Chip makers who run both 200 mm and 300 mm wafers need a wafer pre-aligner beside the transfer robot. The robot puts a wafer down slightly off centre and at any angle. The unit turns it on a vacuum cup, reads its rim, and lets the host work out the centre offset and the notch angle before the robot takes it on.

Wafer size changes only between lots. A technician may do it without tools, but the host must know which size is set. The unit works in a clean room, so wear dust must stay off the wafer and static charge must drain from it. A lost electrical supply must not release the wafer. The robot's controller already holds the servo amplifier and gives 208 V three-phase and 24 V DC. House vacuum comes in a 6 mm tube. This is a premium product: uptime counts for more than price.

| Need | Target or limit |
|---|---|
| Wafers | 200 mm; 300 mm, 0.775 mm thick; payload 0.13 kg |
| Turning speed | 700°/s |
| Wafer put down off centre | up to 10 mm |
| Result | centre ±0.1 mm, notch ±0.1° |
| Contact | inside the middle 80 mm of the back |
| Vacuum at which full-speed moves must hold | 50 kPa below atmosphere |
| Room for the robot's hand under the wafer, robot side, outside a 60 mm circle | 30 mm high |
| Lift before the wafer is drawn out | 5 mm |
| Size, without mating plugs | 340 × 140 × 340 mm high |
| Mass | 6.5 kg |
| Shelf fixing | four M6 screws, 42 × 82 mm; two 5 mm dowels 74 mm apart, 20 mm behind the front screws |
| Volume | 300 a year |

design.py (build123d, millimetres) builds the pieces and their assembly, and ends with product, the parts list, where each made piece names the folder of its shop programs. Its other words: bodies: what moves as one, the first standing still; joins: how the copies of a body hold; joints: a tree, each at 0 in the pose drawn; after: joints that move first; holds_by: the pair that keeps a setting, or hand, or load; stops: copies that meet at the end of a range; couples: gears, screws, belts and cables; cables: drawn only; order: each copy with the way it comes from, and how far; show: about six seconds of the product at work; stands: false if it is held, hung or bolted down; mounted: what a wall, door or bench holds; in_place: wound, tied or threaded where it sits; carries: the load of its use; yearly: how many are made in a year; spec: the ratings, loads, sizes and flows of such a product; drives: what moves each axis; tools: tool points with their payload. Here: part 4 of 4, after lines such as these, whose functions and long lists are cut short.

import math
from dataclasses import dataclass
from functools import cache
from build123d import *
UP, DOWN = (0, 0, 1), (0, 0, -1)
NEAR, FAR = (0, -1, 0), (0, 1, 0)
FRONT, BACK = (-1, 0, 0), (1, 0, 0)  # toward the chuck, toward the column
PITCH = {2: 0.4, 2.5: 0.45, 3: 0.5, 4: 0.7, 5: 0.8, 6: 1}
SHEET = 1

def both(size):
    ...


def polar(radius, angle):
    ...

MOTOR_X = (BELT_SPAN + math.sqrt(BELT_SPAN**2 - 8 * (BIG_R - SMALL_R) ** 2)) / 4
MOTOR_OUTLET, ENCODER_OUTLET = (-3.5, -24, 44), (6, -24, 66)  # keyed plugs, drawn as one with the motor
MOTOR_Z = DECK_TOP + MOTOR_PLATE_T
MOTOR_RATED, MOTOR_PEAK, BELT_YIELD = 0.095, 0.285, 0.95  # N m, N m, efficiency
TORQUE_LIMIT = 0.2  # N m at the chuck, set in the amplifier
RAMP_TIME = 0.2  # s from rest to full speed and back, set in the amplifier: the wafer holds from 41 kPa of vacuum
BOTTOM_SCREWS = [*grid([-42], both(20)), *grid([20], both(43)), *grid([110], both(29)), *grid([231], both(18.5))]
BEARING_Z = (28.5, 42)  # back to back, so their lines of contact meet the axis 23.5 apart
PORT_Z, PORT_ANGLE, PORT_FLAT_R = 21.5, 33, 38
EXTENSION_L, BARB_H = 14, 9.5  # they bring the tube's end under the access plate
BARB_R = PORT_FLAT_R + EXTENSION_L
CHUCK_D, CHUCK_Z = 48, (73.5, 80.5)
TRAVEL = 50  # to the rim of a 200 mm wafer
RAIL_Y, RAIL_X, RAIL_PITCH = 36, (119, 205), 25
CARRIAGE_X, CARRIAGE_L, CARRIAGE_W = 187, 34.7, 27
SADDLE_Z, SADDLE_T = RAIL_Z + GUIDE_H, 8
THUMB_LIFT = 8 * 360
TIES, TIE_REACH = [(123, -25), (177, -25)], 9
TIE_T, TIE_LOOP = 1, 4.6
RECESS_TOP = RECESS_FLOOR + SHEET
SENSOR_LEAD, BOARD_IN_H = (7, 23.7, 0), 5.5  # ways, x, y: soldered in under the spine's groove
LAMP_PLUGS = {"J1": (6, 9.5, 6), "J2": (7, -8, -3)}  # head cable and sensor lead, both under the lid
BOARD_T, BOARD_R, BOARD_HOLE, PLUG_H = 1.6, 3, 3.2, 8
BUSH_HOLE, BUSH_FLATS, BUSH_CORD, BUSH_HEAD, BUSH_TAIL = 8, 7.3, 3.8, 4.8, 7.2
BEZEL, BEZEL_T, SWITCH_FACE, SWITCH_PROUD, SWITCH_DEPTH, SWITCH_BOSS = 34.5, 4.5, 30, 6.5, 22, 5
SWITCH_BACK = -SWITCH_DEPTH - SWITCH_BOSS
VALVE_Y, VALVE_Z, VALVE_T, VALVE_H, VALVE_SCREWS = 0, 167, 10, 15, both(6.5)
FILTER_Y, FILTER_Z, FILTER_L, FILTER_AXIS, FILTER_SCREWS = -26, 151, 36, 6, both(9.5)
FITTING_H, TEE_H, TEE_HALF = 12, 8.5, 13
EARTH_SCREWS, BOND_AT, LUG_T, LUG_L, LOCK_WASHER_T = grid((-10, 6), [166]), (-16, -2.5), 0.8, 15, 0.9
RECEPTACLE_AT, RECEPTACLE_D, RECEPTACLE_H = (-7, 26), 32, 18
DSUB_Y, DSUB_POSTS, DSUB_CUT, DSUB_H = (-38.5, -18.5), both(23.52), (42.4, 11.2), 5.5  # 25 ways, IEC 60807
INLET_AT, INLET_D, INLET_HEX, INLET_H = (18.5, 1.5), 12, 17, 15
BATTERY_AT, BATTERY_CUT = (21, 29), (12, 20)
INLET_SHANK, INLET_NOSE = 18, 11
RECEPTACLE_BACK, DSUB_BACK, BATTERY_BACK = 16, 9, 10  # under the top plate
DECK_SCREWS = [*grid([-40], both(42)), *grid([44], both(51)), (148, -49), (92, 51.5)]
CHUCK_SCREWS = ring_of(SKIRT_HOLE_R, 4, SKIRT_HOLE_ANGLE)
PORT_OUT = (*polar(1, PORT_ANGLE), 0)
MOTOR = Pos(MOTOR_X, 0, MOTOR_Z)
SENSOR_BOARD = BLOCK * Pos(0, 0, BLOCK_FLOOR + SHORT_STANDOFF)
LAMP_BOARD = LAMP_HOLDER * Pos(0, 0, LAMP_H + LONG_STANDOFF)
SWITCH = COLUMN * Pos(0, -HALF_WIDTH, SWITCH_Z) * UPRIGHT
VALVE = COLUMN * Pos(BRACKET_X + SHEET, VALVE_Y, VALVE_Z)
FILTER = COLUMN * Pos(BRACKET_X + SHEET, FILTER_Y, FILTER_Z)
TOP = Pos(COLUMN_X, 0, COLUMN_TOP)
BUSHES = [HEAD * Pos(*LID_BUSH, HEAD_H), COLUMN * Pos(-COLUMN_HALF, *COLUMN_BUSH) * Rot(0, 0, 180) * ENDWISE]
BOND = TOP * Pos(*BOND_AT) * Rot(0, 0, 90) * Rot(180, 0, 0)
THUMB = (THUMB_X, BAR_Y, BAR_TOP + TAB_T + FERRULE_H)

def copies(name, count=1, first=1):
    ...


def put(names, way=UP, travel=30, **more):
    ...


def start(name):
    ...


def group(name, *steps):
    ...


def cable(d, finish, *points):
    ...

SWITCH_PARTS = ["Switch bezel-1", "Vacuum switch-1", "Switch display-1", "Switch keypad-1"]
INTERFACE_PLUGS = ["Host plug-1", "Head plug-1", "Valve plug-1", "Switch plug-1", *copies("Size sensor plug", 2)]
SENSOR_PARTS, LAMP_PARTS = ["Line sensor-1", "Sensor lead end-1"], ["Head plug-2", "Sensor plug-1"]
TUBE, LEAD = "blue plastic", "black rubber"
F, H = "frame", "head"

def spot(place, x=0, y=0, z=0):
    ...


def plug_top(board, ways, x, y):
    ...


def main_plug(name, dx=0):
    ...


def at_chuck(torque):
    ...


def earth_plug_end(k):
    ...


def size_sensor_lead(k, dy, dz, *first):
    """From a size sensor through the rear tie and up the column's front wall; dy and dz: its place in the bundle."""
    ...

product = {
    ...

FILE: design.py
    "joins": [
        *[[pin, "Base-1", "press"] for pin in copies("Deck dowel", 2)],
        *[[pin, "Deck-1", "press"] for pin in ("Front stop pin-1", "Rear stop pin-1", *copies("Guide pin", 2))],
        *[[part, "Bearing housing-1", "press"] for part in ("Housing dowel-1", *copies("Lip seal", 2))],
        *[[pin, "Saddle-1", "press"] for pin in copies("Saddle dowel", 2)],
        *[[pin, "Spine-1", "press"] for pin in copies("Holder dowel", 4)],
        *[[part, "Chuck-1", "press"] for part in copies("Chuck insert", 4)],
        *[[f"Earth plug-{k}", f"Earth tab-{k}", "clamp"] for k in (1, 2)],
        *[[f"Jaw pin-{k}", f"Side plate-{k}", "press"] for k in (1, 2)],
        *[[nut, "Column cover-1", "press"] for nut in copies("Top nut", 4) + copies("Back nut", 6)],
        *[[nut, "Valve bracket-1", "press"] for nut in copies("Bracket nut", 4)],
        *[[nut, "Lower hood-1", "press"] for nut in copies("Hood end nut", 4)],
        # Only the headers are soldered; their plugs pull off, and are drawn as one with them
        *[[part, "Interface board-1", "solder"] for part in INTERFACE_PLUGS],
        *[[part, "Sensor board-1", "solder"] for part in SENSOR_PARTS],
        *[[part, "Lamp board-1", "solder"] for part in LAMP_PARTS],
        ["Thumb screw ferrule-1", "Lock tab-1", "press"],
        ["Earth stud-1", "Top plate-1", "press"],
        # Thread locker, of the grade that a key undoes:
        *[[part, host, "glue"] for part, host in (("Lock nut-1", "Spindle-1"), ("Cap screw-1", "Spindle-1"), ("Hub set screw-1", "Hub-1"), ("Pulley set screw-1", "Motor pulley-1"),
                                                  ("Motor screw-1", "Motor plate-1"), ("Motor screw-2", "Motor plate-1"))],
        *[[f"Chuck screw-{k}", f"Chuck insert-{k}", "glue"] for k in range(1, 5)],
        ["Filter glass-1", "Slit plate-1", "glue"],
        ["Switch display-1", "Vacuum switch-1", "glue"],  # it comes fitted inside the bought switch
        ["Switch bezel-1", "Column cover-1", "snap"],
        ["Battery socket-1", "Top plate-1", "snap"],
        ["Cable bush-1", "Head lid-1", "snap"],
        ["Cable bush-2", "Column cover-1", "snap"],
    ],
    "joints": [
        {"name": "chuck", "type": "hinge", "on": "frame", "moves": "chuck", "at": [0, 0, BEARING_Z[1]], "axis": UP},
        {"name": "rotor", "type": "hinge", "on": "frame", "moves": "rotor", "at": [MOTOR_X, 0, MOTOR_Z], "axis": UP},
        {"name": "wafer size", "type": "slide", "on": "frame", "moves": "head", "at": [CARRIAGE_X, RAIL_Y, SADDLE_Z], "axis": FRONT, "range": [0, TRAVEL],
         "after": {"thumb screw": THUMB_LIFT}, "holds_by": ["Thumb screw-1", "Lock bar-1"]},
        {"name": "thumb screw", "type": "screw", "on": "head", "moves": "thumb screw", "at": THUMB, "axis": UP, "pitch": PITCH[4], "range": [0, THUMB_LIFT]},
    ],
    "stops": [
        {"joint": "wafer size", "at": 0, "between": ["Saddle-1", "Rear stop pin-1"]},
        {"joint": "wafer size", "at": TRAVEL, "between": ["Saddle-1", "Front stop pin-1"]},
    ],
    "couples": [{"follows": "rotor", "drive": "chuck", "between": ["Motor pulley-1", "Spindle pulley-1"], "belt": "Belt-1"}],
    # Rated and peak are what motor and belt can give; the amplifier never lets the chuck have more than the limit, nor a shorter ramp.
    "drives": [{"joint": "chuck", "by": ["Motor-1", "Motor shaft-1"], "rated": at_chuck(MOTOR_RATED), "peak": at_chuck(MOTOR_PEAK), "limit": TORQUE_LIMIT, "ramp": RAMP_TIME, "speed": 700, "brake": False}],
    "tools": [{"on": "Chuck-1", "at": [0, 0, CHUCK_Z[1]], "payload_kg": 0.13}],
    # Supply rails, all from the robot's controller; its stop button cuts the servo amplifier and leaves the vacuum on.
    #   208 V AC, three phases, 0.45 A rated and 1.3 A peak: amplifier > power receptacle > motor cable > motor. No brake.
    #     The controller has the mains fuses, and its amplifier trips on overcurrent.
    #   Protective earth: power receptacle > earth wire > tab on the bare column frame > bonding wire > top plate. Both wires have a
    #     service loop and plug on through the open back. The bare covers are screwed to the frame; toothed washers under the frame screws
    #     and the deck's top screws cut through the anodising of base and deck, whose threads and seats are masked.
    #     The motor's case is earthed by the fourth core of its cable.
    #   Static charge: dissipative chuck > inserts and screws > hub > set screw > spindle > preloaded bearings in conductive grease,
    #     and the seals' carbon-filled lips > housing > its bare seat in the base > protective earth.
    #   5 V DC, 0.15 A: amplifier > encoder connector > encoder cable > encoder. 3.6 V backup: battery socket > lead > encoder connector.
    #   24 V DC, 0.25 A: signal connector > signal cable > J1 of the interface board, fused at 0.5 A. From there:
    #     valve, 42 mA: transistor Q1 > J3 > valve lead. It is driven to release the wafer, so a lost supply or plug keeps the vacuum on;
    #     vacuum switch, 40 mA: J4 > switch lead > host input, high while the wafer is held, so a lost supply stops the chuck;
    #     size sensors, 15 mA each: J5 and J6 > their leads > host inputs.
    #   5 V DC, 0.11 A: regulator U1 > RS-422 transceivers (clock and start from the host; edge and echoed clock to it), and
    #     J2 > head cable > lamp board > sensor lead > sensor board (line sensor, comparator, lamp trimmer > LED, 0.3 to 3.9 mA).
    # Vacuum: inlet > valve > filter > tee on the switch > hose barb > between the lip seals > spindle > filter screen > chuck.
    "cables": [
        cable(5, LEAD, (F, spot(TOP, RECEPTACLE_AT[0] - 5, RECEPTACLE_AT[1], -RECEPTACLE_BACK), DOWN), (F, (197, 20, 215), DOWN), (F, (197, -8, 165), (0, -0.5, -1)),
              (F, (205, -24, 110), DOWN), (F, spot(MOTOR, *MOTOR_OUTLET), DOWN)),  # motor cable
        cable(1.8, "green plastic", (F, spot(TOP, RECEPTACLE_AT[0] + 5, RECEPTACLE_AT[1] + 5, -RECEPTACLE_BACK), DOWN), (F, (212, 31, 220), DOWN), (F, (203, 31, 211), FRONT),
              (F, (194, 33, 220), UP), (F, (192, 36, 236), UP), (F, (198, 40, 244), (1, 0.7, 0)), (F, (204, 44, 236), DOWN), earth_plug_end(0)),  # earth wire
        cable(1.8, "green plastic", (F, spot(BOND, 0, LUG_L, 2), BACK), (F, (219, -2, 264.5), (0, 0.2, -1)), (F, (224, 16, 232), (0.3, 0.3, -1)), (F, (231, 24, 219), (0.6, 1, 0)),
              (F, (236, 33, 230), UP), (F, (236, 36, 238), UP), (F, (228, 40, 246), (-1, 0.5, 0)), (F, (220, 44, 237), DOWN), earth_plug_end(1)),  # bonding wire of the top plate
        cable(4.5, LEAD, (F, spot(TOP, -9, DSUB_Y[1], -DSUB_BACK), DOWN), (F, (207, -9, 225), DOWN), (F, (214, -14, 160), DOWN), (F, spot(MOTOR, *ENCODER_OUTLET), DOWN)),  # encoder cable
        cable(2, LEAD, (F, spot(TOP, *BATTERY_AT, SHEET - BATTERY_BACK), DOWN), (F, (225, 8, 249), (-0.4, -1, 0)), (F, spot(TOP, 9, DSUB_Y[1], -DSUB_BACK), UP)),  # battery lead
        cable(5.5, LEAD, (F, spot(TOP, 0, DSUB_Y[0], -DSUB_BACK), DOWN), (F, (214, -20.5, 246), FAR), (F, (215, 8, 215), DOWN), (F, (215.5, 13, 192), DOWN), main_plug("J1")),  # signal cable, eight twisted pairs
        cable(3, LEAD, (F, spot(SWITCH, 7, -10, -SWITCH_DEPTH), FAR), (F, (221, -5, 205), (0, 0.3, -1)), (F, (220, 8, 176), (0, 0.6, -1)), main_plug("J4")),  # switch lead
        *[cable(1.3, colour, (F, spot(VALVE, VALVE_T / 2 + dx, 22, 0.5 - VALVE_H / 2), DOWN), (F, (231 + dx, 21, 174), DOWN), main_plug("J3", dx))
          for colour, dx in (("red plastic", -1), (LEAD, 1))],  # valve leads
        *[size_sensor_lead(0, -1.2, dz, (F, (105, -17, RECESS_TOP + 2.4 + dz), (1, -1.5, 0)), (F, (TIES[0][0] - TIE_REACH, TIES[0][1], RECESS_TOP + TIE_LOOP + dz), (1, -0.3, 0.1)),
                           (F, (141, -40, 30.2 + dz), BACK)) for dz in both(1.1)],  # twin lead
        size_sensor_lead(1, 1.2, 0, (F, (157.5, -21, 20.3), BACK)),
        cable(BUSH_CORD, LEAD, (H, plug_top(LAMP_BOARD, *LAMP_PLUGS["J1"]), UP), *[(H, spot(BUSHES[0], z=z), UP) for z in (-BUSH_TAIL, BUSH_HEAD)],
              (F, (149, 16, 226), (-0.8, 0.3, 0.6)), (F, (134, 1, 244), (0.2, -1, 0.4)), (F, (148, -15, 245), (1, -0.3, -0.1)),
              *[(F, spot(BUSHES[1], z=z), BACK) for z in (BUSH_HEAD, -BUSH_TAIL)], (F, (203.5, -2, 233.5), (0, 0.8, -0.6)), (F, (204, 7, 215), (0, 0.3, -1)),
              (F, (203.5, 15, 181), DOWN), main_plug("J2")),  # head cable; its loop under the upper hood is 112 long from bush to bush
        cable(3, LEAD, (H, spot(SENSOR_BOARD, *SENSOR_LEAD[1:], BOARD_T + BOARD_IN_H), UP), (H, (174.7, 0, 75), UP), (H, (174.7, 0, 160), UP), (H, (174, -2, 174), UP), (H, (163, -3, 185), FRONT),
              (H, (153, -3, 185), FRONT), (H, (142, -3, 174), DOWN), (H, plug_top(LAMP_BOARD, *LAMP_PLUGS["J2"]), DOWN)),  # sensor lead
        cable(4, TUBE, (F, spot(TOP, *INLET_AT, SHEET - INLET_SHANK), DOWN), (F, spot(VALVE, VALVE_T / 2, 0, VALVE_H / 2 + FITTING_H), DOWN)),  # inlet to valve
        cable(4, TUBE, (F, spot(VALVE, VALVE_T / 2, 0, -VALVE_H / 2 - FITTING_H), DOWN), (F, (232, 0, 158), DOWN), (F, (232.5, -13, 145), NEAR), (F, (233, -26, 158), UP),
              (F, spot(FILTER, FILTER_AXIS, 0, -FILTER_L / 2), UP)),  # valve to filter
        cable(4, TUBE, (F, spot(FILTER, FILTER_AXIS, 0, FILTER_L / 2), UP), (F, (239.5, -22, 220), UP), (F, spot(SWITCH, TEE_HALF, 0, SWITCH_BACK - TEE_H), FRONT)),  # filter to tee
        cable(4, TUBE, (F, spot(SWITCH, -TEE_HALF, 0, SWITCH_BACK - TEE_H), FRONT), (F, (188.5, -22, 220), DOWN), (F, (188.5, 16, 90), DOWN), (F, (188.5, 16, 36), DOWN), (F, (173.5, 16, PORT_Z), FRONT),
              (F, (118, 16, PORT_Z), FRONT), (F, (76, 30, PORT_Z), (-1, 0.35, 0)), (F, (59, 35.6, PORT_Z), FRONT), (F, (*polar(BARB_R + BARB_H, PORT_ANGLE), PORT_Z), -Vector(PORT_OUT))),  # tee to spindle
    ],
    "order": [
        start("Base-1"),
        put(copies("Deck dowel", 2)),
        group("spindle",
              start("Spindle-1"),
              put(["Bearing inner ring-1", "Bearing outer ring-1"], travel=50),
              put(["Bearing spacer-1", "Outer spacer-1"], travel=40),
              put(["Bearing inner ring-2", "Bearing outer ring-2"], travel=40),
              put("Lock nut-1")),
        group("cartridge",
              start("Bearing housing-1"),
              put(["Housing dowel-1", "Lip seal-1"], DOWN),
              put("Lip seal-2", travel=40),
              put("@spindle", travel=50),
              put("Cone-1", travel=45),
              put(copies("Cone screw", 4)),
              put("Key-1", FAR, 10),
              put("Port extension-1", PORT_OUT, 10),  # both fittings are tightened with a socket before base and deck close round them
              put("Hose barb-1", PORT_OUT, 10)),
        put("@cartridge", travel=40),
        put(copies("Housing screw", 4), DOWN),
        put("Rail-1"),
        put(copies("Rail screw", 4)),
        {"put": ["Carriage-1"], "path": [[40, 0, 0], [0, 0, 30]]},
        put("Deck-1", travel=60),
        put(copies("Deck screw", len(DECK_SCREWS)), DOWN),
        put(copies("Bonding washer", 2) + copies("Guide pin", 2)),
        put(copies("Deck top screw", 2) + ["Front stop pin-1", "Rear stop pin-1"]),
        put("Recess cover-1"),
        put(copies("Recess screw", 2)),
        put(copies("Size sensor", 2) + copies("Cable tie", 2)),
        put(copies("Size sensor screw", 2) + copies("Tie screw", 2)),
        put("Access plate-1"),
        put(copies("Access screw", 4)),
        put("Bar spacer-1"),
        put("Lock bar-1"),
        put(copies("Bar screw", 2)),
        group("drive",
              start("Motor plate-1"),
              put(["Motor-1", "Motor encoder-1", "Motor shaft-1"], travel=40),
              put(copies("Motor screw", 2), travel=75),
              put("Motor key-1", BACK, 10),
              put("Motor pulley-1", DOWN),
              put("Pulley set screw-1", BACK, 10)),
        put("@drive", travel=45),
        put(copies("Motor plate washer", 3)),
        put(copies("Motor lock washer", 3)),
        put(copies("Motor plate screw", 3), travel=80),  # snug, with the motor slid forward, until the belt is tensioned
        group("belted pulley", start("Spindle pulley-1"), {"put": ["Belt-1"], "in_place": "wound"}),  # the endless belt is laid round the loose pulley
        put("@belted pulley", DOWN),  # the slack belt is hooked over the motor pulley first, so that it is not forced over a flange
        put("Pulley cap-1", DOWN),
        put("Cap screw-1", DOWN),
        put("Jack screw-1", BACK),  # draws the belt to 25 N a run
        put("Bottom cover-1", DOWN),
        put(copies("Bottom screw", len(BOTTOM_SCREWS)), DOWN),
        put("Saddle-1"),
        put(copies("Saddle screw", 4) + copies("Saddle dowel", 2)),
        group("sensor board", start("Sensor board-1"), put(SENSOR_PARTS, travel=10)),
        group("lamp board", start("Lamp board-1"), put(LAMP_PARTS, travel=10)),
        group("spine", start("Spine-1"), put(copies("Holder dowel", 4), FRONT, 10)),
        group("lens",
              start("Lens holder-1"),
              put("Lens-1"),
              put("Lens cushion-1"),
              put("Lens ring-1"),
              put(copies("Lens ring screw", 4))),
        group("lamp",
              start("Lamp holder-1"),
              put(copies("Lamp standoff", 2)),
              put("@lamp board"),
              put(copies("Lamp board screw", 2))),
        *[group(f"side {k}", start(f"Side plate-{k}"), put(f"Jaw pin-{k}", DOWN, 10)) for k in (1, 2)],
        group("tab", start("Lock tab-1"), put(["Thumb screw ferrule-1", "Thumb screw-1"])),
        group("head",
              start("Head block-1"),
              put(copies("Sensor standoff", 4)),
              put("@sensor board"),
              put(copies("Sensor board screw", 4)),
              put("Slit plate-1"),
              put("Filter glass-1"),
              put("Filter frame-1"),
              put(copies("Filter frame screw", 4)),
              put("@spine"),
              put(copies("Spine screw", 2) + copies("Vane", 2), DOWN, 40),
              put(copies("Vane screw", 4), DOWN),
              {"put": ["Spine cover-1"], "path": [[0, 0, 6], [-60, 0, 0]]},
              put(copies("Spine cover screw", 2), FRONT),
              put(["@lens", "@lamp"], FRONT, 60),
              put(copies("Lens holder screw", 2) + copies("Lamp back screw", 2), BACK),
              put(["@side 1", "@side 2"], travel=140),
              put(copies("Side screw", 3) + copies("Lamp holder screw", 2) + ["Block cover-1"], NEAR),
              put(copies("Side screw", 3, 4) + copies("Lamp holder screw", 2, 3), FAR),
              put(copies("Block cover screw", 2), NEAR),
              put("Head lid-1", FRONT, 65),
              put(copies("Lid front screw", 4) + ["@tab"], FRONT),
              put(copies("Lid top screw", 2) + ["Cable bush-1"]),
              put(copies("Tab washer", 2), FRONT),
              put(copies("Tab screw", 2), FRONT)),
        put("@head", travel=40),
        put(copies("Block screw", 3), travel=170),
        group("interface board", start("Interface board-1"), put(INTERFACE_PLUGS, NEAR, 10)),
        group("electrics",
              start("Column frame-1"),
              put(copies("Interface standoff", 4) + copies("Earth tab", 2), NEAR),
              put(["@interface board", *copies("Earth washer", 2)], NEAR),
              put(copies("Interface board screw", 4) + copies("Earth screw", 2), NEAR)),
        put("@electrics", FAR, 40),
        put(copies("Bonding washer", 2, 3), DOWN),
        put(copies("Frame screw", 2), DOWN, 40),
        group("pneumatics",
              start("Valve bracket-1"),
              put(copies("Bracket nut", 4), FRONT, 10),
              put(["Valve-1", "Vacuum filter-1"], BACK),
              put(copies("Valve screw", 2) + copies("Filter screw", 2), BACK),
              put("Tube fitting-1"),
              put("Tube fitting-2", DOWN)),
        group("column",
              start("Column cover-1"),
              put(copies("Top nut", 4), DOWN, 10),
              put(copies("Back nut", 6), FRONT, 10),
              put(copies("Backing bar", 2), BACK, 10),
              put(copies("Backing screw", 4), FRONT),
              {"put": ["@pneumatics"], "path": [[0, 3, 0], [0, 0, -180]]},
              put(copies("Rivet", 2), NEAR, 10)),
        put("@column", travel=260),
        put(copies("Column foot screw", 2), NEAR),
        put(copies("Column foot screw", 2, 3) + copies("Frame wall screw", 4), FAR),
        group("switch", {"put": SWITCH_PARTS}, put("Tee-1", FAR, 15)),
        put("@switch", NEAR, 60),
        group("connectors",
              start("Top plate-1"),
              put(["Earth stud-1", "Vacuum inlet-1", "Battery socket-1"]),
              put(["Inlet nut-1", "Earth lug-1"], DOWN),
              put("Earth washer-3", DOWN),
              put("Earth nut-1", DOWN),
              put(["Power receptacle-1", "Signal connector-1", "Encoder connector-1"], DOWN),
              put(copies("Receptacle screw", 4) + copies("Jack post", 4) + ["Inlet cap-1"])),
        put("@connectors"),
        put(copies("Top screw", 4)),
        *[{"put": [plug], "path": [[0, 0, 10], [0, -8, 0], [50, 0, 0]]} for plug in copies("Earth plug", 2)],
        put("Back cover-1", BACK),
        put(copies("Back screw", 6), BACK),
        put("Cable bush-2", FRONT, 15),
        group("hood",
              start("Lower hood-1"),
              put(copies("Hood end nut", 4), BACK, 10),
              put(copies("Hood post", 4)),
              put(copies("Hood post screw", 4), DOWN, 60),
              put("Hood end-1", FRONT),
              put(copies("Hood end screw", 4), FRONT)),
        {"put": ["@hood"], "path": [[-3, 0, 0], [0, 0, 120]]},
        put(copies("Hood screw", 4), FRONT),
        {"put": ["Upper hood-1"], "path": [[-2, 0, 0], [0, 0, 65]]},
        put(copies("Upper hood screw", 4)),
        group("chuck top", start("Chuck-1"), put(copies("Chuck insert", 4) + ["O-ring-1"], DOWN, 10)),
        group("chuck",
              start("Hub-1"),
              put("@chuck top"),
              *[{"put": [screw], "path": [[0, 0, -8.5], [x, y, 0]]} for screw, (x, y) in zip(copies("Chuck screw", 4), CHUCK_SCREWS)]),
        put("Filter screen-1"),
        put("@chuck"),
        put("Hub set screw-1", FAR),
    ],
    "show": [
        {"move": {"chuck": 360}, "seconds": 1.5, "steady": True},  # scans the rim of a 300 mm wafer
        {"move": {"chuck": 250}, "seconds": 0.6},  # turns the notch to its angle
        {"move": {"thumb screw": THUMB_LIFT}, "seconds": 0.7},
        {"move": {"wafer size": TRAVEL}, "seconds": 1},  # set for 200 mm
        {"move": {"thumb screw": 0}, "seconds": 0.7},
        {"move": {"chuck": 720}, "seconds": 1.5},
    ],
    "stands": False,
    "mounted": ["Base-1"],
    "carries": [{"on": ["Chuck-1"], "newtons": 1.3}],
    "spec": {
        "size": [304.5, 124.5, 306],
        "grams": 6100,
        "mates": [["Base-1", "M6"]],
        "volts": 208,
        "watts": 30,
        # 0.8 bar below the air outside, so it flows from the chuck to the barb; the tubes lead on to the inlet
        "flows": [{"of": "air", "bar": 0.8, "in": [*polar(BARB_R + BARB_H - 1, PORT_ANGLE), PORT_Z], "out": [0, 0, CHUCK_Z[1] - 2], "bore": 1.5}],
    },
}
